**Hand-over after the visit to the harbour and dam inspection contractor**

They need a small underwater inspection vehicle, driven from the surface through a tether, so that they can look at hulls, quay walls, intakes and wrecks without sending a diver. They and two sister firms would take 30 a year.

- **Where:** sea and fresh water, down to 300 m.
- **Handling:** two people carry it, so 40 kg at most. It must fit a van rack 900 mm long, 600 mm wide and 450 mm high.
- **Moving:** 1 m/s ahead in still water. It must also rise and sink, and slide sideways along a wall while facing it.
- **Seeing:** the camera looks at least 40° left, right, up and down while the vehicle holds still. Lights are re-aimed by hand between dives, and sometimes get left on in air.
- **Pilot's data:** depth and heading.
- **Tools:** their samplers weigh up to 2 kg in water and hang at the bow on two M5 screws 30 mm apart. The vehicle must still float level.
- **Supply:** their console gives 300 V DC, 2240 W at most, through an 8-pin connector with a 3/4-16 UNF thread.
- **Rough use:** 1000 N of pull on the tether, and 1000 N straight up at each of two sling points.
- **If power fails:** it comes up by itself, but floats by no more than 10 N.
- **Rules:** RoHS and REACH.
- **Service:** opened and closed again on the quay with hand tools.

They will pay about €30,000, so our works cost should stay under €15,000. We are a marine instrument workshop. There is no money for steel moulds, and we have one qualified welder, so his hours count.

The designer's answer:

## What 300 metres and two pairs of hands ask

Sea water at 300 m presses with 1025 × 9.81 × 300 = 3.0 MPa. Whatever stays dry needs a round shell, and whatever can be wet should be. So I put one pressure hull inside a flooded fairing, which carries no pressure and can be thin plastic.

Mass counts twice, because each surplus kilogram also needs foam to float it. Foam of 0.25 g/cm³ lifts 0.78 kg a litre.

## Looking sideways without a wet joint

A camera in its own pod outside would need turning seals at 3 MPa. Inside the hull the gimbal stays dry, but it needs a window that it can sweep. A flat acrylic window over a 196 mm bore, held to 20 MPa, would be 98 × √(1.27 × 3.0/20) = 43 mm thick. A dome of 10 mm stands at 3.0 × 108²/(108² − 98²) = 17 MPa, so the dome wins.

Pan and tilt axes cross at the dome's centre. The lens's front corner then sweeps a radius of 95 mm inside the 98 mm wall at every angle.

Camera, lens and frame are out of balance by about 0.1 N m. The tilt gearmotor gives 0.4 N m and drives directly. Pan turns about the upright axis, so it meets mostly friction. A like gearmotor drives it through 60 and 96 teeth, for about 0.55 N m. Both axes travel 45° each way.

## The hull

The dome's diameter sets the tube's: 216 mm outside, 492 mm long, in 6061-T6. Stainless steel thinned to equal buckling strength would weigh about twice as much, some 5 kg more, and ask for over 6 litres of extra foam. Titanium does not fit the price.

The wall is 8 mm round the middle and 5.5 mm in the bays fore and aft, which saves 1.2 kg. Hoop stress in the bays is 3.0 × 108/5.5 = 59 MPa. Windenburg and Trilling's formula, taken over the whole length at 5.5 mm, gives collapse near 9 MPa.

A front ring and a rear cap close the ends. Each joint has a face O-ring and a radial one, and four M6 rods draw ring and cap together, so a spanner opens the hull.

## Rising through the hull's middle

Behind the hull, a vertical thruster would push some 350 mm off the middle. At 60 N that is 21 N m, while the vehicle rights itself with only 32 × 9.81 × 0.033 = 10 N m (the 33 mm between buoyancy and mass is an estimate). It would stand on end. A pair beside the hull balances, but adds a fifth motor, driver and set of seals.

So a tunnel of 98 mm bore is welded through the hull, with one thruster inside it. The price is two difficult seams. Collars of 12 mm wall keep them under an estimated 90 MPa, where 6061 keeps about 115 MPa as welded.

## Four thrusters, one power unit and a slimmer one

Two stern thrusters 370 mm apart drive and steer. At 1 m/s some 0.12 m² of frontal area drags about 0.5 × 1025 × 0.12 = 62 N, and the tether adds its own. At 275 W a 95 mm propeller has an ideal open-water thrust of (2 × 1025 × 0.0071 × 275²)^⅓ = 103 N. I count on 80 N each.

The propeller should take up to 0.9 N m. The frameless motor gives 0.95 N m at 2750 rpm without gears, and its stator is bonded into the wet housing, which cools it. The vertical thruster uses the same unit. Sliding sideways needs less, and the unit must fit across the keel, so it gets a 125 W motor in a 50 mm housing.

Each shaft runs in two 608 bearings and leaves through two lip seals rated at 40 bar, with oil between them. At depth the sea pushes the 8 mm shaft inward with 150 N. With 80 N each from thrust and wave spring, the nose bearing takes 310 N, near the usual limit of 0.25 × 1370 = 340 N, so a softer spring must be worked out.

## Shells, foam and skids at thirty a year

The fairing could be laid up by hand in glass fibre, but that takes hours for every shell. Vacuum-formed ASA, 4 mm thick, needs only a routed tool and a trimming jig. It asks for 2° to 3° of draft and round edges.

Rounds such as ring, cap, dome and pods are turned. Chassis, brackets and skids are laser-cut sheet. Propellers and the lateral thruster's cradle are printed in nylon, since no mould would pay. Foam blocks are routed and glued into the fairing, eight of the eleven in its upper half.

## Weight that can be moved

RoHS and REACH argue against lead. Plain steel would disturb the compass, so the ballast is 316: six slabs of 0.55 kg on a tray under the bow, each 0.48 kg in water. For each kilogram of tool, three come off and one is bolted under the stern, a net 0.96 kg. The tool bar is stainless steel, with two M5 clearance holes 30 mm apart.

## Power, heat and leads

Two bought 1200 W converters make 48 V. They sit on a solid heat sink screwed to the rear cap. At rated load they lose 100 W, and at 0.22 K/W that puts them 22 K over the sea.

Four like driver boards run the thrusters. All the hull's connectors are on the rear cap, and most outside leads run between hull and fairing. Inside, two looms arch past the tunnel with enough slack to plug them in while the bow stands 170 mm out.

Four 100 W lamps sit on ball joints. Each has a thermal cut-out that opens at 60 °C, for the day it is left on in air.

## Building and opening it

The tunnel, thruster pads and lifting points are welded to the tube, which is then solution-treated and aged. Its seal faces are cut afterwards, so weld distortion does not reach them. The vertical thruster goes in from below, then the stern with its electronics, then the bow, then the rods. The hull is lowered into the lower fairing and bolted to the skids' crossbars. Stern thrusters, lamps, the upper fairing and the ballast tray follow. For service, the upper fairing comes off on 14 screws.

## Check against the brief

- **300 m:** to be pressure tested; the tube holds by calculation, with collapse near 9 MPa. The dome's seat, at 19 of 20 MPa, must still be worked out for creep, and the rear cap round its holes. As welded, the tunnel's seams would have a margin of only about 1.3, and a proof test of the bare hull at 1.5 times the depth would overstress them. So the welded tube is solution-treated and aged before its seal faces are cut, which lifts the seams well above that test's 1.5 × 90 = 135 MPa; how far quenching warps it has to be tried.
- **Size:** met: 817 × 520 × 387 mm in 900 × 600 × 450; about 406 mm high with the sling's eye bolt in.
- **40 kg:** met on an estimate of 32 kg, to be weighed.
- **1 m/s:** to be tested, with the tether out; under 100 N is left for its drag, which is still to be worked out.
- **Rise and sink:** to be tested.
- **Sideways:** to be tested. The lateral thruster pushes about 150 mm below the hull's axis, and at full power may heel the vehicle by some 30°. Its driver's limit must come down, or the righting arm grow, before release. It also sits 107 mm aft of the vertical one, so the stern pair must hold the heading meanwhile.
- **Camera 40°:** met, 45° each way on both axes.
- **Depth and heading:** sensors fitted; heading error to be tested.
- **Lights:** aimed by hand; the cut-out is to be tested in air.
- **2 kg of tools:** met by calculation in sea water for a tool centred at its bar (about the tunnel, 2 × 349 against 2.88 × 164 + 0.96 × 215 kg mm, some 1° off); centred 100 mm further forward, 2 kg would dip the bow by some 12°, which stays open until the buyer says where the samplers' weight lies. In fresh water a further slab must come off and the tray is already empty, so only about 1 kg would stay level there. A loose foam float of 1/0.75 = 1.3 litres is to come with the vehicle, but isn't in the model yet; strapped to the tool, it carries the other kilogram.
- **Supply:** the connector fits. Rated load is about 1.7 kW. With all four drivers limited to 10 A it would be 49 × 48/0.94 = 2.5 kW, over the 2240 W. So their limit is set to 8 A, and the lateral thruster's to 5 A: (3 × 8 + 5 + 11) × 48/0.94 = 2.0 kW, with 5 A in each pair of cold lamps. The tether's loss comes on top and may take 200 W, or 3.5 Ω at 7.5 A. The buyer must give its resistance; if that is higher, the limits must fall further. The draw at the console is to be measured.
- **Tether pull:** met for the eye, which swivels and is rated at 150 kg, or 1470 N, every way; a fixed one rated at 140 kg would keep about half sideways, some 690 N. A sideways pull also bears on the rim of the fairing's hole, so an aluminium ring with a round lip is glued into it: 1000 N on 70 × 4 mm of plastic is 3.6 MPa. Both are to be tested at 1000 N, with the eye in the cap's M8 thread.
- **Sling points:** met; the lug's net section stands at 1000/(18 × 8) = 7 MPa, and an M8 eye bolt in the aft socket bears 140 kg, or 1370 N, straight up. The sling must be long enough to pull nearly upright.
- **Floats up:** about 4 N estimated, to be trimmed in a tank. Fresh water takes 7.7 N and one slab off returns 4.7 N; the 1 N left is too little to rely on, so more foam or a second slab off must make it up.
- **RoHS and REACH:** no lead ballast. The gimbal's C360 brass contains some lead; it relies on the copper-alloy exemption and must be declared. The bought parts' declarations are still to be gathered.
- **Hand tools:** met by layout, but the stern thrusters and keel bolts must come off before the hull lifts out to be opened; time to be tested.
- **Cost:** not costed; to be priced against €15,000 before release, welder's hours included. The formed fairing, the shared thruster unit, the aluminium hull and the printed propellers serve it.

design.py (build123d, millimetres) builds the pieces and their assembly, and ends with product, the parts list, where each made piece names the folder of its shop programs. Its other words: bodies: what moves as one, the first standing still; joins: how the copies of a body hold; joints: a tree, each at 0 in the pose drawn; holds_by: the pair that keeps a setting, or hand, or load; couples: gears, screws, belts and cables; cables: drawn only; order: each copy with the way it comes from, and how far; show: about six seconds of the product at work; yearly: how many are made in a year; spec: the ratings, loads, sizes and flows of such a product; drives: what moves each axis; tools: tool points with their payload; balances: it walks, flies, swims or balances. Part 1 of 4:

FILE: design.py
"""Small observation ROV: a pressure hull with a pan-and-tilt camera behind a dome, in a flooded fairing, with four thrusters.

x to port, y aft, z up; the dome's centre lies over the origin.
"""

import functools
from collections import namedtuple
from math import acos, asin, cos, degrees, hypot, pi, radians, sin, sqrt, tan

from build123d import *


AXIS_Z = 221  # the hull's axis and the fairing's seam, over the floor
SIDES = (1, -1)  # port, starboard
DIAGONALS = (45, 135, 225, 315)
PITCH = {2.5: 0.45, 3: 0.5, 4: 0.7, 5: 0.8, 6: 1, 8: 1.25}  # ISO coarse threads
CLEAR = {2.5: 2.9, 3: 3.4, 4: 4.5, 5: 5.5, 6: 6.6}  # their clearance holes
EDGE, TIGHT, BEARING_FIT = 0.5, 0.02, 0.006  # lead-in chamfer; interference of a press fit, and of a k5 bearing seat
SEAL_RAMP = tan(radians(20))  # lead-in of a radial O-ring, ISO 3601-2

# Fairing: heights count from the seam
WALL = 4
BARREL_R, NOSE_R, TAIL_R = 127, 45, 100
BOW_Y, NOSE_Y, TAIL_Y = 1, 17, 636
BOW_HALF = 120  # the flange is cut back this far for the dome ring
BLEND_R, FLANGE_BLEND_R = 10, 3
HUMP = dict(high=153, half=91, front=28, rear=636, draft=3, front_r=14, rear_r=70, edge_r=11)
KEEL = dict(high=203, half=92, front=14, rear=590, draft=2, front_r=18, rear_r=22, edge_r=14)
WING_TIP, WING_KNEE, WING_REAR, WING_SWEEP = 240, 130, 388, 43
WING_LEANS, WING_TRAILS = (40, 48), (68, 50)  # from upright: tip and leading faces; upper and lower trailing face
WING_HIGH, WING_DEEP = 36, 42
FLANGE_Y, FLANGE_HALF, FLANGE_TIP, FLANGE_REAR, FLANGE_TAIL = -13, 149, 260, 433, 658
FLANGE_BAY = (160, 236, 388)  # cut back for a stern thruster: x0, x1, y
FLANGE_SCREWS = [(s * x, y) for s in SIDES for x, y in ((141, 2), (246, 132), (248, 276), (251, 412), (147, 412), (120, 592), (40, 646))]
DECK_Z, FLOOR_Z = AXIS_Z + HUMP["high"], AXIS_Z - KEEL["high"] + WALL
DECK_SLOT = dict(wide=8, end=76, cross=20, deep=12)
DECK_HATCH = dict(y=180, long=76, wide=40, point=132)
DECK_NOTCH = dict(y=485, long=42, wide=12, eye=24)
DECK_VENTS, VENT_D = (108, 558), 4
KEEL_FRONT_HOLES = [(10, 64, 11), (30, 59, 5)]  # x, z, diameter
KEEL_SIDE_HOLE = (60, 85, 13)  # y, z, diameter
TRIM_DISC_AT = (-50, 63)
CLIPS_AT, CLIP_EYE = [(475, 82), (499, 90), (517, 96)], (-11, 0, 4.4)  # y, z on the keel's port side
OUTLET_D = 110  # under the vertical thruster
EYE_HOLE, PLUG_HOLE = (174, 70), (271, 80)  # z, diameter: hand holes in the tail, to the tether's eye and to its connector and the vacuum plug
EYE_LEAN, TETHER_RING_R, TETHER_RING_Z = 15, (31, 38.5), (-10.5, -2.8, 1.2)  # the eye's hole leans down, square to the shell; its ring's bore and lip; inner end, lip's seat and outer end
MOTOR_WINDOW, WINDOW_R = (149, 221, 298, 400), 9  # in the lower wing: x0, x1, y0, y1
SPLICE_AT, SPLICE_D = (168, 200), 22  # the hole passes a lamp's penetrator beside the other lead

# Inlet ring and floats
INLET_D, INLET_BORE, INLET_T, INLET_FLAT, INLET_SCREW_R = 153, 104, 10, 62, 68
INLET_SLEEVE_D, INLET_NOTCH = 114, 12
HUMP_FLOAT, HUMP_FLOAT_Y = [(78, 149, 8), (81, 97, 2), (52, 97, 30), (30, 106, 30)], (338, 436, 531)  # its section in x and height over the seam
HUMP_FLOAT_INNER = ((4, 110), (20, 108))  # the aft pair leaves room for the lifting socket
TAIL_FLOAT, TAIL_FLOAT_T = [(8, 553, 4), (72, 553, 4), (72, 617, 56), (8, 617, 4)], 79
KEEL_FLOAT, KEEL_FLOAT_T = [(-77, 425), (48, 425), (68, 462), (68, 514), (52, 531), (-77, 531)], 83
WAIST_FLOAT, WAIST_BORE, WAIST_FLOAT_T = [(8, 175), (80, 175), (80, 335), (24, 335), (24, 273), (8, 273)], 117, 85  # each side of the tunnel, in the keel
WAIST_BEVEL = 8  # clears the keel's rounded edge, either way up
WING_FLOAT, WING_FLOAT_T = [(113, 85), (196, 170), (196, 268), (113, 268)], 55

# Skids
SKID_X, SKID_W, SKID_T, SHOE_T, SHOE_W = 94, 30, 6, 4, 32
SKID_KNEE, SKID_END, SKID_RISE, SKID_TIP, SKID_BEND_R = -105, 642, 58, 70, 10
SKID_SPARE_Y, KEY_HOLE_D, SKID_CORNER_R = -10, 6, 6
TREAD_X, TREAD_W, TREAD_DEEP = 8, 1.5, 0.3  # two grooves along each shoe; the laser cuts them shallow
BAR_L, BAR_W, BAR_T = 218, 25, 8
BAR_Z = SHOE_T + SKID_T
FRONT_BAR_Y, KEEL_BARS_Y = -76, (52, 554)
ACCESSORY_PITCH, KEEL_BOLT_X, STUD_HEAD_D, BLANK_HEAD_D = 15, 45, 11.2, 9
FRONT_BAR_HOLES = [(x, CLEAR[5]) for x in (-SKID_X, -ACCESSORY_PITCH, ACCESSORY_PITCH, SKID_X)]
KEEL_BAR_HOLES = [(s * x, CLEAR[size]) for s in SIDES for x, size in ((SKID_X, 5), (KEEL_BOLT_X, 6))]

# Ballast: the slabs lie on a tray that drops out of the keel's floor. With all six the vehicle floats level by a few newtons in sea water; fresh water takes one fewer.
# For each kilogram of payload in water, three slabs leave the tray, and one of them is screwed under the stern.
# In fresh water a tool of 2 kg also carries a loose foam float of 1.3 litres, which is not drawn.
# Slabs and trim weights are of stainless steel 316, which bears the sea and leaves the compass alone; their paint parts them from the aluminium.
BALLAST_Y, BALLAST_SLABS, BALLAST_SIZE, BALLAST_PITCH, BALLAST_BOLT_L = 109, 6, (100, 60, 12), 60, 90
SLAB_BORE_D, SLAB_BORE_DEEP = 20, 4  # under the stern, these counterbores keep the bolts' heads above the skids' soles
TRAY_SIZE, TRAY_T, HATCH_SIZE, HATCH_FRAME_T = (136, 86), 3, (104, 64), 5
TRAY_SCREWS, SLAB_HOLES = [(s * 60, k * 26) for k in SIDES for s in SIDES], [(s * BALLAST_PITCH / 2, 0) for s in SIDES]
STERN_BALLAST, STRIP_SIZE, SCREW_WELL_D = [(s * 32, 488) for s in SIDES], (76, 16, 6), 10  # two slabs lie lengthwise here, on screws in tapped strips
TRIM_SIZE, TRIM_OFFSET, TRIM_BEVEL, WEIGHT_CORNER_R = (28, 46, 20), 6, 2, 4
TRIM_DISC_D, TRIM_DISC_T = 36, 14  # inside the keel's front

# Pressure hull: its pieces lie along their own z, aft from the dome's centre, with y down
DOME_R, DOME_BORE, DOME_FLANGE_R, DOME_LIP, DOME_SEAT = 108, 98, 113, -3, 7
RING_R, DOME_RING_T = 119, 4
DOME_SCREW_R, DOME_SCREW_SPREAD, CLIP_T, CLIP_R = 116, 3, 2, 123
HULL_R, HULL_BORE, LAND_R, LAND_L, SPIGOT_R = 108, 100, 100.5, 22, 100.4
RELIEF_R, PAD_HALF, RELIEF_RAMP = 102.5, 77, 3  # the wall keeps its full thickness only round the tunnel
HULL_LEAD_IN, DOME_LEAD_IN = 1.3, 0.9  # how much wider each mouth is than its seal land, in radius
TUBE_FROM, TUBE_TO, FLANGE_T, SPIGOT_L = 40, 532, 10, 18
MOUTH_R, THROAT_R = 93, 90  # the front ring's bore
CAP_T, CAP_FACE_R, CAP_BOSS_R, CAP_HOLLOW_R, CAP_FLAT = 20, 76, 102, 94, 108.5
HULL_CORD, GROOVE_W, SPIGOT_GROOVE_R = 3.5, 4.7, 97.75  # the spigots' O-rings
FACE_CORD, FACE_GROOVE_W, FACE_GROOVE_DEEP = 2.5, 3.3, 1.9
TUBE_SEAL_R, DOME_SEAL_R = 103, 107.5  # inner walls of the face grooves; the dome's lies outside its wall, which bears on metal all across
DOME_CORD, DOME_GAP, DOME_GROOVE_R, DOME_GROOVE, DOME_SPIGOT_FROM = 2.5, 0.35, 95.9, (1, 4.3), -1.5  # the gap lets the acrylic shrink at depth
PRY_R, PRY_W, PRY_DEEP, PRY_ANGLES = 111.4, 10, 2, (-20, 200)  # slots for a blade under the dome's flange
ROD_R, ROD_ANGLE = 113.5, 41  # tie rods, from the upright: they pass 11 from the corner of the tunnel's seams, whose beads take 8
ROD_X, ROD_Z = ROD_R * sin(radians(ROD_ANGLE)), ROD_R * cos(radians(ROD_ANGLE))
RODS = [(s * ROD_X, up * ROD_Z) for up in SIDES for s in SIDES]  # the lower pair first
DECK_SCREWS = [(s * 95 * sin(radians(a)), 95 * cos(radians(a))) for a in (16, 38) for s in SIDES]
SADDLE_T, SADDLE_HALF, SADDLE_TOP, SADDLE_WINDOW = 24, 77, 77, (132, 48, 152)  # window: width, height, depth under the axis
SADDLE_EAR, SADDLE_NOTCH = 82, (112, 12)  # half width at the rods; depth and radius of the way for the lateral thruster's lead
TUNNEL_Y, DUCT_D, DUCT_BORE = 273, 108, 98
TUNNEL_FROM, TUNNEL_TO = 50, 345  # heights over the floor
COLLAR_D, COLLAR, COLLAR_LIP = 122, (72, 112), 2  # the tunnel is thick where it crosses the hull, from and to these distances from the axis
TUNNEL_HOLE_D, TUNNEL_WAIST_D = COLLAR_D + 0.3, 105
LIFT_W, LIFT_T, LIFT_EYE, LIFT_HOLE_D = 32, 8, 124, 14  # the lug under the deck's hatch
LIFT_SOCKET_D, LIFT_SOCKET_L, LIFT_THREAD_L = 20, HUMP["high"] - WALL - HULL_R, 16  # under the deck's notch, for an eye bolt DIN 580 M8
PORT_D, PORT_PITCH = 11.11, 1.27  # 7/16-20 UNF bulkhead connector
TETHER_PORT_D, TETHER_PORT_PITCH = 19.05, 1.5875  # 3/4-16 UNF
SIDE_PORTS = [(s * x, y) for x, y in ((52, -32), (52, -4), (22, -2)) for s in SIDES]  # stern thrusters, lamps, lateral thruster and depth transducer
CONNECTOR_HOLE_D, CONNECTOR_OUT = 11.2, 9  # a keyed connector is turned to its plug in a plain hole, and held by a nut inside
TOP_PORT, TETHER_PORT, VENT_PORT, EYE_AT, ANODE_AT, EARTH_AT = (0, -62), (0, -30), (-27, -58), (0, 43), (-32, 52), (26, -66)

# Thruster: z from the nose to the propeller. Seals, spider, duct and propeller lie LONG_TAIL further out on all but the lateral one
LONG_TAIL, TAIL_D, TAIL_HOLLOW_D, SLIM_TAIL_D = 60, 38, 32, 40
POD_FROM, POD_END = 6, 120
Pod = namedtuple("Pod", "d stator_d rotor_d stack_to to taper tail gland_r screw_angle")
POD = Pod(d=62, stator_d=52, rotor_d=30, stack_to=83, to=109, taper=(110, 144), tail=LONG_TAIL, gland_r=19, screw_angle=60)
SLIM_POD = Pod(d=50, stator_d=40, rotor_d=23, stack_to=65, to=91, taper=(98, POD_END), tail=0, gland_r=15.5, screw_angle=30)  # the lateral one
POD_MOUTH_WALL, POD_LAND_WALL, POD_MOUTH_L, POD_SPIGOT_L = 2.25, 3.5, 9, 20  # the caps are pushed in, not turned; their O-rings clear the screw holes
POD_CORD, POD_GLAND, POD_GROOVE = 2, 1.5, (14, 16.8)  # depths count from a cap's shoulder
POD_SCREW_AT, POD_SCREW_DEEP, POD_HOLE_D = 4.5, 7, 4.3
STACK_FROM, END_WINDING, AIR_GAP, GLUE_GAP = 39, 5, 0.5, 0.02  # the motor's laminations
SHAFT_D, ROTOR_SEAT_D, SHAFT_BODY_D, SHAFT_END = 8, 10, 12, 150
JOURNAL_D, CHROME_T = 7.92, 0.025  # the seals' journal as ground, and its chrome: 7.97 finished, within the seals' h11 and under the 608's bore of 7.992
BEARING_D, BEARING_W, BEARING_BOSS_D, NECK_D = 22, 7, 26, 10  # 608
NOSE_BEARING_AT, TAIL_BEARING_AT, WAVE_HIGH = POD_FROM + POD_SPIGOT_L, 78.5, 1.5  # a wave spring presses the shaft on to the nose bearing
WAVE_STRIP_T, WAVE_TURNS, WAVE_PRESSED = 0.3, 2, 0.4
SEAL_W, INNER_SEAL_D, OUTER_SEAL_D, OIL_ROOM_D, INNER_SEAL_AT, OUTER_SEAL_AT = 7, 16, 22, 17, 93, 110
OIL_AT, OIL_PLUG_D, OIL_PLUG_L = 105, 8, 8  # DIN 906 M8 x 1 taper plug
GLAND_D, GLAND_L, WIRE_HOLE_D, LUG_SLOT_W = 10, 7, 4.5, 17
NOSE_SCREWS, NOSE_THREAD_L = [(s * 17, up * 9) for up in SIDES for s in SIDES], 13
LUG_ANODE_AT, SLIM_ANODE_AT = (0, -4), (0, -8)
HUB_D, HUB_FROM, HUB_TO, PIN_D, PIN_L, PIN_AT = 28, 122, 140, 3, 20, 124
TIP_GAP, BLADES, BLADE_TURN, PITCH_RATIO = 1.5, 2, 60, 1.05
SPIDER_AT, SPIDER_L, SPIDER_D, SPIDER_SEAT_D, STRUT_T = 93, 14, 44, DUCT_BORE + 0.8, 7
DUCT_FROM, DUCT_L, TAB_AT, TAB_T = 83, 100, 62, 1.5
DUCT_SEAMS, DUCT_SCREW_AT, DUCT_HOLE_D, DUCT_HOLE_ANGLES = (5, 94), 30, 3, (65, 110, 130)  # the holes lie in line with the tab, each side of it
SEAM_W, SEAM_DEEP = 1, 0.5
STERN_X, STERN_DUCT_AT, STERN_PITCH = 185, (465, 170), 11
LUG_T, LUG_NECK, LUG_BLEND_R, LUG_ROOT_R = 14, (-2, 36), 11, 4  # neck: from and to these heights over the thruster's axis
LUG_FOOT, LUG_FOOT_T, LUG_FOOT_R, TONGUE_HIGH = (56, LUG_NECK[1] - LUG_NECK[0]), 10, 6, 2
LUG_SCREWS, LUG_THREAD_L = [(s * 20, up * 10) for up in SIDES for s in SIDES], 12
MOUNT_X, MOUNT_SIZE, MOUNT_BEVEL = 126, (60, 42), 3  # the pad that a lug is screwed to: its face, its length and height, and the bevels that clear the wings
KEYWAY = (LUG_T + 0.1, TONGUE_HIGH + 0.5)  # in the pad
VERTICAL_SPIDER_Z = 103
LATERAL_Y, LATERAL_Z, LATERAL_HOLE_D = 380, 70, 87
LATERAL_NOSE_X, LATERAL_DUCT_D, LATERAL_BORE, LATERAL_DUCT = 50, 85, 79, (5, 146)
CRADLE_RIBS, RIB_T, CRADLE_FOOT, LOCK_SCREW_AT = (20, 98), 4, (31, 42, 108), 94.5  # foot: half width, from, to
CRADLE_SCREWS = [(s * 24, z) for s in SIDES for z in (50, 100)]

# Camera gimbal, about the dome's centre
PAN_RANGE, TILT_RANGE = 45, 45
SHEET_T, BEND_R = 3, 4  # cheeks, plates and brackets
CHEEK_X, CHEEK_FRONT, CHEEK_REAR, CHEEK_TOP, CHEEK_BOTTOM = 22, -32, 21, 46, -50
BASE_BAR, BASE_T, BASE_SCREWS_Y, CAMERA_SCREWS_Y = (-32, 14), 12, (-26, 8), (-17, -1)
TOP_BAR_AT, TOP_BAR_W = (-7, 40), 8
CAMERA_SIZE, CAMERA_FRONT, LENS_Z, LENS_D, LENS_FRONT = (40, 62, 64), -40, -8, 43, -90
TILT_HUB_D, TILT_BOSS_D, TILT_PILOT_D, TILT_HUB_L, TILT_HUB_SCREW_R = 26, 12, 10, 10, 9.5
TILT_BOSS_CHAMFER = 1.5  # clears the heads of the tilt gearmotor's screws
STOP_PIN_R, STOP_PIN_L, SPINDLE_D, DRIVE_D = 19.5, 18, 8, 6
BLOCK_X, BLOCK_W, BLOCK_R, POT_X, TILT_MOTOR_X = 36, 20, 12, 71, -36
COUPLING, COUPLING_D = (57, 66), 12
MOTOR_D, MOTOR_L, MOTOR_BOSS_D, MOTOR_SCREW_R, DRIVE_L = 22, 48, 12, 8.5, 15
POT_D, POT_L, POT_BUSH_D, POT_BUSH_L = 24, 10, 8, 6
BRACKET_FOOT, BRACKET_SCREW_AT, BRACKET_SCREW_Z = 17, 12, 7
PLATE_Y, PLATE_R, PLATE_SKIRT, WINDOW_HALF, WINDOW_TOP = 22, 88, -51, 29, 74
PLATE_LEAD_HOLES, LEAD_HOLE_D = [(62, -36), (-62, -36), (-47, 37)], 9
PLATE_HOLE_AT, PLATE_TAPPED, COVER_SIZE, COVER_OFFSET = (67, 22), [(56, 42), (56, 61)], (22, 10, 2), 5  # a small dark cover lies under the first screw
FOOT_HALF, FOOT_Z, FOOT_FRONT, FOOT_SCREW_X = 45, -67, -12, 16
METER_X, METER_W, METER_FRONT, METER_BOTTOM, METER_TOP, METER_SCREWS_Z = -47, 28, -30, -11, 60, (26, 48)
METER_CASE_SCREWS = [(METER_X + s * 8, 16) for s in SIDES]
CARD_W, CARD_T, CARD_TICKS, TICK_PITCH = 24, 1, 21, 3
MODULE, SECTOR_TEETH, PINION_TEETH, BACKLASH, GEAR_W, PINION_W = 1, 96, 60, 0.2, 5, 4
PAN_MOTOR_Y = MODULE * (SECTOR_TEETH + PINION_TEETH) / 2
PAN_POT_Y = PAN_MOTOR_Y + MODULE * PINION_TEETH
GEAR_Z, PINION_HUB_D, PINION_L = FOOT_Z - GEAR_W, 18, 10.5
ARM_TOP, ARM_T, ARM_W, ARM_FRONT, ARM_SCREW_X, PAN_STOP_Y = -74, 14, 24, -24, 6.5, -20
PAN_BEARING_D, PAN_BEARING_W, PAN_SHOULDER_D = 19, 6, 17  # 698
SHELF_FROM, SHELF_TO, SHELF_TOP, SHELF_HALF = TUBE_FROM + SPIGOT_L, 208, -55, 74
EAR_TO, EAR_GAP, EAR_SCREWS = 92, 33, [(s * x, y) for s in SIDES for x, y in ((43, 84), (60, 74))]  # the shelf is shifted on these screws to set the pan gears' backlash

# Electronics: y aft, z from the hull's axis
BOARD_T, STANDOFF_L, STACK_L = 1.6, 12, 35
CONTROL_BOARD, CONTROL_Y, CONTROL_STANDOFF_L = (120, 76), 134, 22
STACK_BOARD, STACK_X, STACK_Y = (66, 84), 37, 380  # each side: two driver boards under a power board
BOARD_HOLE_IN, BOARD_HOLE_D = 4, 3.2
DRIVER_PLUGS = dict(supply=(-13, 36), motor=(15.5, 36), command=(0, -37))  # on each board, from its middle
POWER_PLUGS = dict(inlet=(0, 9), lower_drive=(-15, 34), upper_drive=(12, 34), lamps=(23, -17), link=(-27, -12))
CONTROL_PLUGS = dict(
    tilt_motor=(-42, -32), meter=(-30, -32), camera=(-17, -32), pan_motor=(14, -32), pan_angle=(27, -32), tilt_angle=(42, -32),
    drive_1=(42, 32), drive_2=(-42, 32), drive_3=(-24, 32), drive_4=(24, 32), video=(8, 32), compass=(-7, 32),
    port_link=(54, 18), leak=(54, -10), starboard_link=(-54, 18), tether=(-54, 2), depth=(-54, -14),
)
MODULE_SIZE, MODULE_SCREW_X, VIDEO_AT = (30, 24), 11, (22, 192)  # compass and video driver
COMPASS_X, COMPASS_PLATE, COMPASS_SCREWS = 84, (78, 25), [(93, s * 20) for s in SIDES]  # on the front ring, 220 from the nearest thruster
SINK_SIZE, SINK_TOP, SINK_SCREWS_X, SINK_BORE = (120, 76, 20), -32, (-44, -16, 16, 44), (11, 6)  # the heat sink stands on the rear cap
SINK_FROM, SINK_Z, CHASSIS_TOP = TUBE_TO - SINK_SIZE[1], SINK_TOP - SINK_SIZE[2] / 2, SINK_TOP - SINK_SIZE[2]
BRICK_SIZE, BRICK_Y, BRICK_SCREWS, BRICK_PINS_X = (116.8, 61, 12.7), 499.5, (106.7, 50.8), 48  # the standard full brick
CHASSIS_HALF, CHASSIS_FROM, CHASSIS_LAP, RISER_Y = 74, 334, 11, 446  # the lower converter's leads pass it at the risers
FEED_D, FEED_PITCH, FEED_HOLE_D, FEED_BORE = 4.4, 4.6, 14, 10  # a converter's 48 V leaves by two cores of 4 mm2, side by side
CHASSIS_SCREWS = [(x, SINK_FROM + CHASSIS_LAP / 2) for x in (-56, -30, 30, 56)]
LOOM_CLIP_X, CHASSIS_CLIP_Y, SHELF_CLIP_Y, LOOM_TOP = 67, 312, 200, 45  # a loom arches between two clips each side of the tunnel

# Lamps: z toward the light, from the glass seat
LAMP_D, LAMP_THREAD_D, LAMP_L, LAMP_HEAD_L = 54, 58, 62, 14
BEZEL_D, BEZEL_L, GLOBE_RING_L, BEZEL_LIP, APERTURE_D, GLOBE_D = 62, 42, 26, 3, 45, 44
GLASS_D, GLASS_T, GLOBE_L = 56.5, 10, 49  # the glass is stressed to 25 MPa at 300 m
LAMP_SEAL_D, LAMP_CORD, CUSHION_T = 53, 1.5, 1
BULB_D, SOCKET_D, SOCKET_AT = 50, 17, (-50, -38)  # MR16 on a GU5.3 socket
NAIL_R, NAIL_W, NAIL_DEEP = 25.8, 8, 4  # two notches reach under the bulb's rim
WIRE_ROOM_D, WIRE_WAY_R, WIRE_WAY_D = 14, 9, 6  # the wires pass under and beside the socket, and are joined round the bulb's neck
CUT_OUT_AT, CUT_OUT_SIZE, CUT_OUT_WELL = (0, -15.5), (9.4, 7), (9.5, 9)  # the thermal cut-out lies in the solid back, out of the bulb's sight
LAMP_ANODE_AT, LAMP_ANODE_SIZE, LAMP_ANODE_THREAD_L = (0, 16), (15, 6), 8  # on the back
FACETS, FACET_ROWS = 24, 7  # of a reflector
BEZEL_SEAMS = (7, 32)  # from the front
BAND_W, BAND_T, BAND_LIFT, BAND_AT, BAND_OFFSET = 12, 0.7, 2, (-38, -35.5), 14  # at: reflector lamp, globe lamp
WORM_SLOT, WORM_SLOTS, WORM_SLOT_ANGLES = (7, 1.1), 24, (-25, -140)
ARM_L, ARM_STUD_L, BALL_D, SOCKET_REACH = 42, 14, 18, 41
UPPER_ARM_Y, UPPER_ARM_ANGLE, LOWER_ARM_AT = 68, 32, (112, 73)
LAMP_POSES = [(4, 28, 19), (-11, 12, -16), (23, 19, -168), (32, -7, 79)]  # as the balls are set: reflector lamps, then globe lamps
BAND_TURNS = [(180, 180), (185, 180), (180, 180), (150, 0)]  # round the lamp, and turned over

UP, DOWN = (Align.CENTER, Align.CENTER, Align.MIN), (Align.CENTER, Align.CENTER, Align.MAX)


def polar(r, angle):
    return r * cos(radians(angle)), r * sin(radians(angle))


def corners(size, inset=0):
    return [(sx * (size[0] / 2 - inset), sy * (size[1] / 2 - inset)) for sy in SIDES for sx in SIDES]


def facing(at, way):
    """A place whose z points along way."""
    return Plane(at, z_dir=way).location


def radial(r, angle, z):
    """A place on a round face about z, looking outward."""
    return Rot(0, 0, angle) * Pos(r, 0, z) * Rot(0, 90, 0)


def outline(points, plane=Plane.XY):
    """A closed sketch through (u, v) corners; a third number rounds that corner, or chamfers it if negative."""
    with BuildSketch() as sketch:
        Polygon(*[p[:2] for p in points], align=None)
        for u, v, size in (p for p in points if len(p) > 2):
            corner = sketch.vertices().sort_by_distance((u, v, 0))[0]
            fillet(corner, size) if size > 0 else chamfer(corner, -size)
    face = sketch.face()
    return plane * (face if face.normal_at().Z > 0 else -face)


def both_halves(points):
    """The corners of an outline that is symmetric about u = 0."""
    return [*points, *[(-p[0], *p[1:]) for p in reversed(points)]]


def section(*points):
    """Half a section in (radius, z), to be revolved about z."""
    return outline(points, Plane.XZ)


def groove(r, floor, z0, z1):
    """The four corners of a square groove in a face of radius r."""
    return [(r, z0), (floor, z0), (floor, z1), (r, z1)]


def drilled_depth(size, depth, pitch=None):
    return depth + 3 * (pitch or PITCH[size])


@functools.cache
def tapped(size, depth, pitch=None):
    """A blind tapped hole under z = 0, with the drill's run-out and point."""
    core, end = (size - (pitch or PITCH[size])) / 2, drilled_depth(size, depth, pitch)
    with BuildPart() as hole:
        revolve(section((0, 0), (size / 2, 0), (size / 2, -depth), (core, -depth), (core, -end), (0, -end - core / tan(radians(59)))), axis=Axis.Z)
    return hole.part


def seams(r, places):
    """The sections of shallow grooves round a face of radius r."""
    return [section(*groove(r + 1, r - SEAM_DEEP, z - SEAM_W / 2, z + SEAM_W / 2)) for z in places]


def bent(start, corner, end, t, r, plane):
    """The side view of a right-angle bend whose outer face runs from start by corner to end."""
    a, c, b = Vector(start), Vector(corner), Vector(end)
    u, v = (a - c).normalized() * t, (b - c).normalized() * t
    return outline([(*tuple(p)[:2], *size) for p, *size in ((a,), (c, r + t), (b,), (b + u,), (c + u + v, r), (a + v,))], plane)


def gear(teeth):
    """An involute spur gear of 20 degrees with a tooth on +x."""
    pitch = MODULE * teeth / 2
    base, radii = pitch * cos(radians(20)), (pitch - 1.25 * MODULE, pitch, pitch + MODULE)
    involute = lambda r: tan(acos(base / r)) - acos(base / r)
    half = [degrees((pi * MODULE / 2 - BACKLASH) / (2 * pitch) + involute(pitch) - involute(r)) for r in radii]
    edges = []
    for at in (360 * k / teeth for k in range(teeth)):
        rising, falling = ([polar(r, at + way * h) for r, h in zip(radii, half)] for way in (-1, 1))
        edges += [Edge.make_three_point_arc(*rising), Edge.make_line(rising[2], falling[2]), Edge.make_three_point_arc(*falling[::-1])]
        edges += [Edge.make_line(falling[0], polar(radii[0], at + 360 / teeth - half[0]))]
    return Face(Wire(edges))


HULL = Pos(0, 0, AXIS_Z) * Rot(-90, 0, 0)
CENTRE = Pos(0, 0, AXIS_Z)
KEEL_UP = CENTRE * Rot(0, 180, 0)  # the lower fairing is formed keel up
STERN_WAY = Vector(0, *polar(1, -STERN_PITCH))
THRUSTERS = [
    *[Plane(Vector(s * STERN_X, *STERN_DUCT_AT) - STERN_WAY * (LONG_TAIL + DUCT_FROM), x_dir=(-1, 0, 0), z_dir=STERN_WAY).location for s in SIDES],
    Plane((0, TUNNEL_Y, VERTICAL_SPIDER_Z + LONG_TAIL + SPIDER_AT), x_dir=(1, 0, 0), z_dir=(0, 0, -1)).location,
    Plane((LATERAL_NOSE_X, LATERAL_Y, LATERAL_Z), x_dir=(0, 0, 1), z_dir=(-1, 0, 0)).location,
]  # port, starboard, vertical, lateral
PODS = (POD, POD, POD, SLIM_POD)
TAILS = [place * Pos(0, 0, pod.tail) for place, pod in zip(THRUSTERS, PODS)]
LUGS = [place * Pos(0, 0, -LUG_T / 2) * Rot(0, 180 * k, 0) for k, place in enumerate(THRUSTERS[:2])]  # x toward the hull
LUG_SOLE = Plane((STERN_X - MOUNT_X, sum(LUG_NECK) / 2, 0), x_dir=(0, 0, 1), z_dir=(-1, 0, 0)).location  # in the lug, looking away from the hull
MOUNT_FACE = CENTRE.inverse() * LUGS[0] * LUG_SOLE  # of the port pad, about the hull's axis


def on_keel_side(side, y, z):
    lean = KEEL["draft"]
    way = Vector(side * cos(radians(lean)), 0, -sin(radians(lean)))
    return Plane((side * (KEEL["half"] - (AXIS_Z - z) * tan(radians(lean))), y, z), x_dir=Vector(0, -1, 0).cross(way), z_dir=way).location


def on_keel_front(x, z):
    lean = KEEL["draft"]
    return facing((x, KEEL["front"] + (AXIS_Z - z) * tan(radians(lean)), z), (0, -cos(radians(lean)), -sin(radians(lean))))


def on_barrel(side, y, below):
    way = Vector(side * cos(radians(below)), 0, -sin(radians(below)))
    return Plane(Vector(0, y, AXIS_Z) + way * BARREL_R, x_dir=Vector(0, -1, 0).cross(way), z_dir=way).location


LAMP_ARMS = [*[on_barrel(s, UPPER_ARM_Y, UPPER_ARM_ANGLE) for s in SIDES], *[on_keel_side(s, *LOWER_ARM_AT) for s in SIDES]]
LAMP_SEAT = Pos(0, BAND_OFFSET, SOCKET_REACH) * Rot(-90, 0, 0) * Rot(0, 0, 180)  # in the arm's socket
BAND_SEAT = LAMP_SEAT * Pos(0, -BAND_LIFT / 2)
EYE_SEAT = facing((0, TAIL_Y - 2, EYE_HOLE[0]), (0, *polar(1, -EYE_LEAN)))  # on the tail's outside
KEEL_BOLTS = [(s * KEEL_BOLT_X, y) for y in KEEL_BARS_Y for s in SIDES]
HATCH_SCREWS = [(x, BALLAST_Y + y) for x, y in TRAY_SCREWS]
STERN_SCREWS = [(x, y + along) for x, y in STERN_BALLAST for along, _ in SLAB_HOLES]
CRADLE_FEET = [(LATERAL_NOSE_X - z, LATERAL_Y + y) for y, z in CRADLE_SCREWS]
FLOOR_HOLES = {CLEAR[6]: KEEL_BOLTS + STERN_SCREWS, CLEAR[5]: HATCH_SCREWS, CLEAR[4]: [*CRADLE_FEET, (LATERAL_NOSE_X - LOCK_SCREW_AT, LATERAL_Y)]}
WALL_HOLES = [
    *[(on_keel_front(x, z), d) for x, z, d in KEEL_FRONT_HOLES],
    (on_keel_front(*TRIM_DISC_AT), CLEAR[5]),
    *[(on_keel_side(s, *KEEL_SIDE_HOLE[:2]), KEEL_SIDE_HOLE[2]) for s in SIDES],
    *[(on_keel_side(1, y, z), CLEAR[5]) for y, z in CLIPS_AT],
    *[(place, 10.5) for place in LAMP_ARMS],
]
INLET_SCREWS = [polar(INLET_SCREW_R, a) for a in DIAGONALS]
DOME_SCREWS = [polar(DOME_SCREW_R, a + s * DOME_SCREW_SPREAD) for a in DIAGONALS for s in SIDES]
CONNECTOR_PORTS = [*SIDE_PORTS[:5], TOP_PORT]
DEPTH_PORT = SIDE_PORTS[5]
STACK_POSTS = [(s * STACK_X + x, STACK_Y + y) for s in SIDES for x, y in corners(STACK_BOARD, BOARD_HOLE_IN)]
SUPPLY_RISER, FEED_RISER = ((s * STACK_X, RISER_Y) for s in SIDES)
CHASSIS_CLIPS, SHELF_CLIPS = ([(s * LOOM_CLIP_X, y) for s in SIDES] for y in (CHASSIS_CLIP_Y, SHELF_CLIP_Y))
CONTROL_POSTS = [(x, CONTROL_Y + y) for x, y in corners(CONTROL_BOARD, BOARD_HOLE_IN)]
VIDEO_POSTS = [(VIDEO_AT[0] + s * MODULE_SCREW_X, VIDEO_AT[1]) for s in SIDES]
COMPASS_POSTS = [(COMPASS_X, s * MODULE_SCREW_X) for s in SIDES]
BRICK_SEATS = [Pos(0, BRICK_Y, SINK_TOP), Pos(0, BRICK_Y, CHASSIS_TOP) * Rot(0, 180, 0)]  # port supply on top, starboard supply beneath
BRICK_HOLES = [seat * Pos(x, y) for seat in BRICK_SEATS for x, y in corners(BRICK_SCREWS)]
DUCT_HOLES = [radial(DUCT_D / 2, 90 + s * a, TAB_AT) for s in SIDES for a in DUCT_HOLE_ANGLES]
PLATE_SCREWS = [*[(BLOCK_X + BLOCK_W / 2, s * BRACKET_SCREW_Z) for s in SIDES], *[(METER_X, z) for z in METER_SCREWS_Z]]
ANGLE_SCREWS = [(x, s * BRACKET_SCREW_Z) for x in (POT_X + BRACKET_SCREW_AT, TILT_MOTOR_X - BRACKET_SCREW_AT) for s in SIDES]
CHEEK_SCREWS = [*[(y, CHEEK_BOTTOM + BASE_T / 2) for y in BASE_SCREWS_Y], TOP_BAR_AT]
POST_D = 4.2  # hole of a self-clinching M3 standoff


# ---------------------------------------------------------------- fairing


def barrel(inset):
    """The round body, closed at the bow by a cone that is trimmed off after forming."""
    with BuildPart() as body:
        with BuildSketch(Plane.YZ.rotated((0, 180, 0))):
            with BuildLine():
                nose = CenterArc((NOSE_Y, BARREL_R - NOSE_R), NOSE_R - inset, 150, -60)
                tail = CenterArc((TAIL_Y - TAIL_R, BARREL_R - TAIL_R), TAIL_R - inset, 90, -85)
                Line(nose @ 1, tail @ 0)
                a, b = nose @ 0, tail @ 1
                Polyline(b, (b.X + b.Y * tan(radians(5)), 0), (a.X - a.Y * tan(radians(30)), 0), a)
            make_face()
        revolve(axis=Axis.Y)
    return body.part


def pad(inset, high, faces, front_r, rear_r, edge_r):
    """A symmetric pad with leaning faces (x, y, heading, lean), round corners and a round top edge."""
    with BuildPart() as body:
        with Locations((0, 300, -10)):
            Box(800, 1000, high - inset + 10, align=UP)
        for x, y, heading, lean in faces:
            across, along = polar(cos(radians(lean)), heading)
            for side in SIDES if x else (1,):
                normal = Vector(side * across, along, sin(radians(lean)))
                split(bisect_by=Plane(Vector(side * x, y, 0) - normal * inset, z_dir=normal), keep=Keep.BOTTOM)
        for (y0, y1), r in (((0, 200), front_r), ((300, 700), rear_r)):
            rising = [e for e in body.edges().filter_by(GeomType.LINE) if abs((e @ 0).Z - (e @ 1).Z) > 1]
            fillet([e for e in rising if y0 < e.center().Y < y1], r - inset)
        fillet(body.faces().sort_by(Axis.Z)[-1].edges(), edge_r - inset)
    return body.part


def creases(solid):
    """The edges above the seam at which two faces meet at an angle."""
    faces = {}
    for face in solid.faces():
        for edge in face.edges():
            faces.setdefault(edge, []).append(face)
    return [e for e, f in faces.items() if len(f) == 2 and (e @ 0.5).Z > -0.5 and f[0].normal_at(e @ 0.5).get_angle(f[1].normal_at(e @ 0.5)) > 3]


@functools.cache
def fairing_body(upper, inset, board=(800, 1000)):
    """A half of the fairing as a solid on a base board: its outside at inset 0, its forming tool at inset WALL."""
    box = HUMP if upper else KEEL
    box_faces = [(box["half"], 0, 0, box["draft"]), (0, box["front"], -90, box["draft"]), (0, box["rear"], 90, box["draft"])]
    wing_faces = [(WING_TIP, 0, 0, WING_LEANS[0]), (WING_TIP, WING_KNEE, -WING_SWEEP, WING_LEANS[1]), (0, WING_REAR, 90, WING_TRAILS[not upper])]
    with BuildPart() as body:
        add(pad(inset, WING_HIGH if upper else WING_DEEP, wing_faces, 40, 30, 22))
        Box(200, 1000, 200, mode=Mode.SUBTRACT)
        add(barrel(inset))
        add(pad(inset, box["high"], box_faces, box["front_r"], box["rear_r"], box["edge_r"]))
        split(bisect_by=Plane.XY.offset(-1))
        fillet(creases(body.part), BLEND_R + inset)
        with Locations((0, 290, WALL - inset)):
            Box(*board, 10, align=DOWN)
        flange = next(f for f in body.faces().filter_by(GeomType.PLANE) if f.inner_wires())
        fillet(flange.inner_wires()[0].edges(), FLANGE_BLEND_R + inset)
    return body.part


def flange_outline():
    knee, (root, prong, bay) = WING_KNEE - 11, FLANGE_BAY
    wing = [(FLANGE_TIP - 6, knee, 8), (FLANGE_TIP, FLANGE_REAR, 2), (prong + 9, FLANGE_REAR - 7, 8), (prong, bay, 10), (root, bay, 10), (root, FLANGE_REAR - 3, 8), (FLANGE_HALF, FLANGE_REAR + 7, 10)]
    return outline(both_halves([(FLANGE_HALF, FLANGE_Y, 2), (FLANGE_HALF, 12, 8), *wing, (FLANGE_HALF, FLANGE_TAIL, 120)]))


def fairing_half(upper):
    outside, inside = fairing_body(upper, 0), fairing_body(upper, WALL)
    with BuildPart() as shell:
        add(outside)
        add(inside, mode=Mode.SUBTRACT)
        extrude(flange_outline(), amount=250, mode=Mode.INTERSECT)
        for half, z in ((BOW_HALF, -1), (BOW_HALF + 16, WALL)):  # the bow opening
            with Locations((0, BOW_Y - 20, z)):
                Box(2 * half, 40, 200, align=UP, mode=Mode.SUBTRACT)
        with Locations(*FLANGE_SCREWS):
            Cylinder(CLEAR[4] / 2, 4 * WALL, mode=Mode.SUBTRACT)
    return shell.part


def deck_openings():
    with BuildSketch() as sketch:
        with Locations((0, (HUMP["front"] + DECK_SLOT["end"]) / 2)):
            SlotOverall(DECK_SLOT["end"] - HUMP["front"], DECK_SLOT["wide"], rotation=90)
        with Locations((0, DECK_SLOT["end"] - DECK_SLOT["wide"] / 2)):
            SlotOverall(DECK_SLOT["cross"], DECK_SLOT["wide"])
        with Locations((0, DECK_HATCH["y"])):
            SlotOverall(DECK_HATCH["long"], DECK_HATCH["wide"])
        add(outline([(-20, DECK_HATCH["y"]), (0, DECK_HATCH["point"] - 6, 4), (20, DECK_HATCH["y"])]))
        with Locations((0, DECK_NOTCH["y"])):
            SlotOverall(DECK_NOTCH["long"], DECK_NOTCH["wide"], rotation=90)
            Circle(DECK_NOTCH["eye"] / 2)
    return sketch.sketch


def make_upper_fairing():
    half = fairing_half(True)
    with BuildPart() as fairing:
        add(half)
        extrude(Pos(0, 0, HUMP["high"] - DECK_SLOT["deep"]) * deck_openings(), amount=20, mode=Mode.SUBTRACT)
        with BuildSketch(Plane.XY.offset(HUMP["high"])):
            with Locations((0, TUNNEL_Y)):
                Circle(INLET_SLEEVE_D / 2 + 0.5)
                with Locations(*INLET_SCREWS):
                    Circle(CLEAR[4] / 2)
            with Locations(*[(0, y) for y in DECK_VENTS]):
                Circle(VENT_D / 2)
        extrude(amount=2 * WALL, both=True, mode=Mode.SUBTRACT)
        with Locations(facing((0, TAIL_Y - 15, PLUG_HOLE[0] - AXIS_Z), (0, 1, 0))):
            Cylinder(PLUG_HOLE[1] / 2, 40, mode=Mode.SUBTRACT)
    return fairing.part


def wing_window(side):
    x0, x1, y0, y1 = MOTOR_WINDOW
    return outline([(side * x, y, WINDOW_R) for x, y in ((x0, y0), (x1, y0), (x1, y1), (x0, y1))])


def ballast_hatch():
    with BuildSketch() as sketch:
        RectangleRounded(*HATCH_SIZE, 6)
    return sketch.face()


def make_lower_fairing():
    half, own = fairing_half(False), KEEL_UP.inverse()
    holes = [
        (Pos(0, TUNNEL_Y, KEEL["high"]), OUTLET_D, 4 * WALL),
        *[(Pos(-x, y, KEEL["high"]), d, 4 * WALL) for d, places in FLOOR_HOLES.items() for x, y in places],
        *[(Pos(s * SPLICE_AT[0], SPLICE_AT[1], WING_DEEP), SPLICE_D, 4 * WALL) for s in SIDES],
        *[(own * place, d, 4 * WALL) for place, d in WALL_HOLES],
        (own * facing((0, LATERAL_Y, LATERAL_Z), (1, 0, 0)), LATERAL_HOLE_D, 2 * KEEL["half"]),
        (own * EYE_SEAT, EYE_HOLE[1], 40),
    ]
    cutters = [place * Cylinder(d / 2, long) for place, d, long in holes]
    with BuildPart() as fairing:
        add(half)
        extrude([wing_window(s) for s in SIDES], amount=100, mode=Mode.SUBTRACT)
        extrude(Pos(0, BALLAST_Y, KEEL["high"] - 2 * WALL) * ballast_hatch(), amount=3 * WALL, mode=Mode.SUBTRACT)
        add(cutters, mode=Mode.SUBTRACT)
    return fairing.part


def make_tether_ring():
    """Glued into the tail's hole: the tether runs over its round lip when it pulls sideways."""
    (bore, lip), (inner, seat, outer), r = TETHER_RING_R, TETHER_RING_Z, EYE_HOLE[1] / 2 - 0.05
    with BuildPart() as ring:
        revolve(section((bore, inner, 2), (r, inner, -EDGE), (r, seat), (lip, seat), (lip, outer, 2), (bore, outer, 5)), axis=Axis.Z)
    return ring.part


def make_inlet_ring():
    bore, sleeve, low = INLET_BORE / 2, INLET_SLEEVE_D / 2, TUNNEL_TO + 1 - DECK_Z
    with BuildPart() as ring:
        revolve(section((DUCT_BORE / 2, low), (sleeve, low, -1), (sleeve, 0), (INLET_D / 2, 0), (INLET_D / 2, INLET_T, 2), (bore, INLET_T, -5), (bore, -INLET_T), (DUCT_BORE / 2, low + 3)), axis=Axis.Z)
        split(bisect_by=Plane.XZ.offset(INLET_FLAT), keep=Keep.BOTTOM)
        with Locations(*INLET_SCREWS):
            Cylinder(CLEAR[4] / 2, 3 * INLET_T, mode=Mode.SUBTRACT)
        with Locations((0, sleeve, low)):  # way out for the vertical thruster's lead
            Box(INLET_NOTCH, 20, INLET_NOTCH, align=UP, mode=Mode.SUBTRACT)
    return ring.part


def hump_float(k):
    """Drawn on end."""
    x, z = HUMP_FLOAT_INNER[k]
    with BuildPart() as block:
        extrude(outline([*[p for p in HUMP_FLOAT if p[0] > x + 5], (x, z), (x, HUMP["high"] - WALL)]), amount=HUMP_FLOAT_Y[k + 1] - HUMP_FLOAT_Y[k] - 1)
    return block.part


def make_hump_float():
    return hump_float(0)


def make_aft_hump_float():
    return hump_float(1)


def make_wing_float():
    with BuildPart() as block:
        extrude(outline([(x, y, 6) for x, y in WING_FLOAT]), amount=WING_FLOAT_T)
    return block.part


def make_tail_float():
    with BuildPart() as block:
        extrude(outline(TAIL_FLOAT), amount=TAIL_FLOAT_T)
    return block.part


def make_keel_float():
    with BuildPart() as block:
        extrude(outline([(x, y, 6) for x, y in KEEL_FLOAT]), amount=KEEL_FLOAT_T)
        with Locations(*STERN_SCREWS):
            Cylinder(SCREW_WELL_D / 2, KEEL_FLOAT_T, align=UP, mode=Mode.SUBTRACT)
    return block.part


def make_waist_float():
    with BuildPart() as block:
        with BuildSketch():
            add(outline(WAIST_FLOAT))
            with Locations((0, TUNNEL_Y)):
                Circle(WAIST_BORE / 2, mode=Mode.SUBTRACT)
        extrude(amount=WAIST_FLOAT_T)
        chamfer(block.edges().filter_by(Axis.Y).group_by(Axis.X)[-1], WAIST_BEVEL)
    return block.part


def make_nut_strip():
    """Bonded inside the keel's floor."""
    with BuildPart() as strip:
        with BuildSketch():
            RectangleRounded(*STRIP_SIZE[:2], 4)
            with Locations(*SLAB_HOLES):
                Circle(3, mode=Mode.SUBTRACT)  # M6
        extrude(amount=STRIP_SIZE[2])
    return strip.part


def make_hatch_frame():
    """Bonded inside the keel's floor: it stiffens the hatch, and holds the tray's screws."""
    with BuildPart() as frame:
        with BuildSketch():
            RectangleRounded(*TRAY_SIZE, 8)
            add(ballast_hatch(), mode=Mode.SUBTRACT)
            with Locations(*TRAY_SCREWS):
                Circle(2.5, mode=Mode.SUBTRACT)  # M5
        extrude(amount=HATCH_FRAME_T)
    return frame.part


def make_ballast_tray():
    with BuildPart() as tray:
        with BuildSketch():
            RectangleRounded(*TRAY_SIZE, 8)
            for size, places in ((5, TRAY_SCREWS), (6, SLAB_HOLES)):
                with Locations(*places):
                    Circle(CLEAR[size] / 2, mode=Mode.SUBTRACT)
        extrude(amount=TRAY_T)
    return tray.part


def make_ballast_weight():
    with BuildPart() as slab:
        with BuildSketch():
            RectangleRounded(*BALLAST_SIZE[:2], WEIGHT_CORNER_R)
        extrude(amount=BALLAST_SIZE[2])
        with Locations(*[(x, y, BALLAST_SIZE[2]) for x, y in SLAB_HOLES]):
            CounterBoreHole(CLEAR[6] / 2, SLAB_BORE_D / 2, SLAB_BORE_DEEP)
    return slab.part

def make_trim_weight():
    with BuildPart() as weight:
        with BuildSketch():
            RectangleRounded(*TRIM_SIZE[:2], WEIGHT_CORNER_R)
        extrude(amount=TRIM_SIZE[2])
        chamfer(weight.edges().group_by(Axis.Z)[-1], TRIM_BEVEL)
        with Locations((TRIM_OFFSET, 0, TRIM_SIZE[2])):
            Hole(CLEAR[5] / 2)
    return weight.part


def make_trim_disc():
    """Its screw goes in with anti-seize paste."""
    with BuildPart() as disc:
        Cylinder(TRIM_DISC_D / 2, TRIM_DISC_T, align=UP)
        chamfer(disc.edges().filter_by(GeomType.CIRCLE), EDGE)
        with Locations((0, 0, TRIM_DISC_T)):
            Hole(2.5)  # M5
    return disc.part


# ---------------------------------------------------------------- skids


def runner(z, t):
    """The side view of a layer t thick at height z, turned up at the bow about the skid's bend."""
    centre, rise = Vector(SKID_KNEE, BAR_Z + SKID_BEND_R), Vector(polar(SKID_TIP, 180 - SKID_RISE))
    with BuildSketch(Plane.YZ) as sketch:
        with BuildLine():
            arcs = [CenterArc(centre, centre.Y - level, -90, -SKID_RISE) for level in (z, z + t)]
            Polyline(arcs[0] @ 1, arcs[0] @ 1 + rise, arcs[1] @ 1 + rise, arcs[1] @ 1)
            Polyline(arcs[0] @ 0, (SKID_END, z), (SKID_END, z + t), arcs[1] @ 0)
        make_face()
    return sketch.sketch


def strip_corners(strip, t):
    return [edge for edge in strip.edges().filter_by(GeomType.LINE) if abs(edge.length - t) < 0.01]


def make_skid():
    with BuildPart() as skid:
        extrude(runner(SHOE_T, SKID_T), amount=SKID_W / 2, both=True)
        fillet(strip_corners(skid, SKID_T), SKID_CORNER_R)
        with Locations(*[Pos(0, y, SHOE_T) * Rot(180, 0, 0) for y in (FRONT_BAR_Y, *KEEL_BARS_Y)]):
            CounterSinkHole(CLEAR[5] / 2, STUD_HEAD_D / 2, SKID_T, 90)
        with Locations((0, SKID_SPARE_Y, BAR_Z)):
            Hole(CLEAR[6] / 2, SKID_T)
    return skid.part


def make_skid_shoe():
    with BuildPart() as shoe:
        extrude(runner(0, SHOE_T), amount=SHOE_W / 2, both=True)
        fillet(strip_corners(shoe, SHOE_T), SKID_CORNER_R + (SHOE_W - SKID_W) / 2)
        extrude([Pos(s * TREAD_X, 0) * runner(-1, 1 + TREAD_DEEP).face() for s in SIDES], amount=TREAD_W / 2, both=True, mode=Mode.SUBTRACT)
        with Locations(*[(0, y) for y in (FRONT_BAR_Y, *KEEL_BARS_Y)]):  # for the key that holds each stud
            Cylinder(KEY_HOLE_D / 2, 2 * SHOE_T, mode=Mode.SUBTRACT)
    return shoe.part


def crossbar(holes):
    with BuildPart() as bar:
        Box(BAR_L, BAR_W, BAR_T, align=UP)
        for x, d in holes:
            with Locations((x, 0, BAR_T)):
                Hole(d / 2)
    return bar.part


def make_front_crossbar():
    """Of stainless steel: it carries the payload, and its weight helps to balance the stern. A flush screw blanks its middle hole."""
    drilled = crossbar(FRONT_BAR_HOLES)
    with BuildPart() as bar:
        add(drilled)
        with Locations((0, 0, BAR_T)):
            CounterSinkHole(2, BLANK_HEAD_D / 2, BAR_T, 90)  # M4
    return bar.part


def make_keel_crossbar():
    return crossbar(KEEL_BAR_HOLES)


def make_saddle():
    floor, (notch, notch_r) = AXIS_Z - FLOOR_Z, SADDLE_NOTCH
    with BuildPart() as saddle:
        with BuildSketch():
            add(outline(both_halves([(SADDLE_EAR, SADDLE_TOP, 3), (SADDLE_EAR, notch), (SADDLE_HALF, notch), (SADDLE_HALF, floor, 12)])))
            Circle(HULL_R + 0.1, mode=Mode.SUBTRACT)
            with Locations(*[(s * SADDLE_HALF, notch) for s in SIDES]):
                Circle(notch_r, mode=Mode.SUBTRACT)
            with Locations((0, SADDLE_WINDOW[2])):
                RectangleRounded(*SADDLE_WINDOW[:2], 10, mode=Mode.SUBTRACT)
            with Locations(*RODS[:2]):
                Circle(CLEAR[6] / 2, mode=Mode.SUBTRACT)
        extrude(amount=SADDLE_T)
        with Locations(*[facing((s * KEEL_BOLT_X, floor, SADDLE_T / 2), (0, 1, 0)) for s in SIDES]):
            Cylinder(3, 30, align=DOWN, mode=Mode.SUBTRACT)  # M6
    return saddle.part


# ---------------------------------------------------------------- pressure hull


def make_dome():
    """Of cast acrylic, machined all over: 17 MPa in the wall and 19 MPa on the seat at 300 m."""
    bore = [(0, 0), (DOME_BORE, 0), (DOME_BORE, DOME_SEAT - DOME_LEAD_IN / SEAL_RAMP), (DOME_BORE + DOME_LEAD_IN, DOME_SEAT), (0, DOME_SEAT)]
    with BuildPart() as dome:
        with BuildSketch(Plane.XZ):
            Circle(DOME_R)
            add(outline([(0, DOME_LIP), (DOME_FLANGE_R, DOME_LIP), (DOME_FLANGE_R, DOME_SEAT), (0, DOME_SEAT)]))
            Circle(DOME_BORE, mode=Mode.SUBTRACT)
            add(outline(bore), mode=Mode.SUBTRACT)
            add(outline([(0, -2 * DOME_R), (2 * DOME_R, -2 * DOME_R), (2 * DOME_R, DOME_SEAT), (0, DOME_SEAT)]), mode=Mode.INTERSECT)
        revolve(axis=Axis.Z)
    return dome.part


def make_dome_ring():
    front, rear, recess = DOME_LIP - DOME_RING_T, DOME_SEAT - 0.3, DOME_FLANGE_R + 0.3
    with BuildPart() as ring:
        revolve(section((DOME_R + 0.8, front, -EDGE), (RING_R, front, -EDGE), (RING_R, rear), (recess, rear, -EDGE), (recess, DOME_LIP), (DOME_R + 0.8, DOME_LIP)), axis=Axis.Z)
        with Locations(*DOME_SCREWS):
            Cylinder(3.2 / 2, 30, mode=Mode.SUBTRACT)
    return ring.part


def make_dome_clip():
    x, y = polar(DOME_SCREW_R, DOME_SCREW_SPREAD)
    with BuildPart() as clip:
        with BuildSketch():
            with Locations(((CLIP_R + DOME_R + 3) / 2, 0)):
                RectangleRounded(CLIP_R - DOME_R - 3, 2 * y + 10, 2)
            with Locations((x, y), (x, -y)):
                Circle(CLEAR[3] / 2, mode=Mode.SUBTRACT)
        extrude(amount=CLIP_T)
    return clip.part


def face_groove(r, z, way):
    return section((r, z), (r + FACE_GROOVE_W, z), (r + FACE_GROOVE_W, z + way * FACE_GROOVE_DEEP), (r, z + way * FACE_GROOVE_DEEP))


def pry_slots():
    with BuildSketch(Plane.XY.offset(DOME_SEAT)) as sketch:
        with Locations(*[Rot(0, 0, a) * Pos(PRY_R + PRY_W, 0) for a in PRY_ANGLES]):
            RectangleRounded(2 * PRY_W, PRY_W, 3.5)
    return sketch.sketch


def make_front_ring():
    """The face that meets the tube and the tapped holes are masked against anodising, and bond it to the hull."""
    nose, spigot, end = DOME_BORE - DOME_GAP, SPIGOT_R, TUBE_FROM + SPIGOT_L
    with BuildPart() as ring:
        revolve(
            section(
                (MOUTH_R, DOME_SPIGOT_FROM, -EDGE), (nose, DOME_SPIGOT_FROM, -EDGE), *groove(nose, DOME_GROOVE_R, *DOME_GROOVE), (nose, DOME_SEAT), (RING_R, DOME_SEAT, -EDGE),
                *groove(RING_R, HULL_R - 2, DOME_SEAT + 8, TUBE_FROM - FLANGE_T), (RING_R, TUBE_FROM, -EDGE), (spigot, TUBE_FROM),
                *groove(spigot, SPIGOT_GROOVE_R, TUBE_FROM + 6, TUBE_FROM + 6 + GROOVE_W), (spigot, end, -1), (THROAT_R, end, -EDGE), (THROAT_R, end - 12), (MOUTH_R, end - 15),
            ),
            axis=Axis.Z,
        )
        revolve(face_groove(DOME_SEAL_R, DOME_SEAT, 1), axis=Axis.Z, mode=Mode.SUBTRACT)
        revolve(face_groove(TUBE_SEAL_R, TUBE_FROM, -1), axis=Axis.Z, mode=Mode.SUBTRACT)
        extrude(pry_slots(), amount=PRY_DEEP, mode=Mode.SUBTRACT)
        with Locations(*[(x, y, DOME_SEAT) for x, y in DOME_SCREWS]):
            Cylinder(1.5, 10, align=UP, mode=Mode.SUBTRACT)  # M3
        with Locations(*[(x, y, TUBE_FROM) for x, y in RODS]):
            Cylinder(3, FLANGE_T + 2, align=DOWN, mode=Mode.SUBTRACT)  # M6
        with Locations(*[(x, y, end) for x, y in DECK_SCREWS + COMPASS_SCREWS]):
            add(tapped(3, 6), mode=Mode.SUBTRACT)
    return ring.part


def tube_wall(spare=0):
    """The tube's section, with spare metal on its end faces and seal lands until it has been welded and aged."""
    land, mouth = LAND_R - spare, LAND_R + HULL_LEAD_IN + spare * SEAL_RAMP

    def half(face, way):
        z, pad = lambda depth: face + way * depth, TUNNEL_Y - way * PAD_HALF
        return [
            (HULL_R, z(-spare), -EDGE - spare), (mouth, z(-spare)), (land, z((HULL_LEAD_IN + spare) / SEAL_RAMP)), (land, z(LAND_L - spare * RELIEF_RAMP / (RELIEF_R - LAND_R))),
            (RELIEF_R, z(LAND_L + RELIEF_RAMP)), (RELIEF_R, pad - way * RELIEF_RAMP), (HULL_BORE, pad),
        ]

    return section(*half(TUBE_FROM, 1), *half(TUBE_TO, -1)[::-1])


def make_pressure_tube():
    """Its end faces and seal lands are cut after it has been welded, solution-treated and aged. The faces are masked against anodising, and bond it to ring and cap."""
    with BuildPart() as tube:
        revolve(tube_wall(), axis=Axis.Z)
        with Locations(facing((0, 0, TUNNEL_Y), (0, 1, 0))):
            Cylinder(TUNNEL_HOLE_D / 2, 3 * HULL_R, mode=Mode.SUBTRACT)
    return tube.part


def make_tunnel():
    """Hangs on the hull by its lip for welding. Its collars keep the welds under 90 MPa at 300 m. The spider's seat is bored afterwards."""
    r, bore, seat, shoulder = DUCT_D / 2, DUCT_BORE / 2, SPIDER_SEAT_D / 2, VERTICAL_SPIDER_Z + SPIDER_L / 2
    collar, thin, (inner, outer), crown = COLLAR_D / 2, TUNNEL_WAIST_D / 2, COLLAR, AXIS_Z + HULL_R
    waist = inner - 2 * (collar - thin)
    with BuildPart() as tunnel:
        revolve(
            section(
                (seat, TUNNEL_FROM, -EDGE), (r, TUNNEL_FROM, -EDGE), (r, AXIS_Z - outer), (collar, AXIS_Z - outer, -1), (collar, AXIS_Z - inner), (thin, AXIS_Z - waist), (thin, AXIS_Z + waist), (collar, AXIS_Z + inner),
                (collar, crown), (collar + COLLAR_LIP, crown), (collar + COLLAR_LIP, AXIS_Z + outer, -EDGE), (r, AXIS_Z + outer), (r, TUNNEL_TO, -EDGE), (bore, TUNNEL_TO, -1), (bore, shoulder), (seat, shoulder),
            ),
            axis=Axis.Z,
        )
        with Locations(*[radial(r, a, VERTICAL_SPIDER_Z) for a in DIAGONALS]):
            Hole(CLEAR[4] / 2, 10)
    return tunnel.part


def make_lifting_lug():
    """Welded to the tube's crown; the sling's fore leg is shackled to it through the deck's hatch. Drawn upright, about the hull's axis."""
    with BuildPart() as lug:
        with BuildSketch():
            with Locations((0, LIFT_EYE)):
                Circle(LIFT_W / 2)
                Rectangle(LIFT_W, LIFT_W, align=(Align.CENTER, Align.MAX))
                Circle(LIFT_HOLE_D / 2, mode=Mode.SUBTRACT)
            Circle(HULL_R + 0.1, mode=Mode.SUBTRACT)
        extrude(amount=LIFT_T)
    return lug.part


def make_lifting_socket():
    """Welded to the tube's crown, and reaches up to the deck. The eye bolt of the sling's aft leg is screwed in through the notch, and stands clear above the deck."""
    r = LIFT_SOCKET_D / 2
    with BuildPart() as socket:
        revolve(section((0, 0), (r, 0), (r, LIFT_SOCKET_L, -EDGE), (0, LIFT_SOCKET_L)), axis=Axis.Z)
        with Locations((0, 0, LIFT_SOCKET_L)):
            add(tapped(8, LIFT_THREAD_L), mode=Mode.SUBTRACT)
    return socket.part
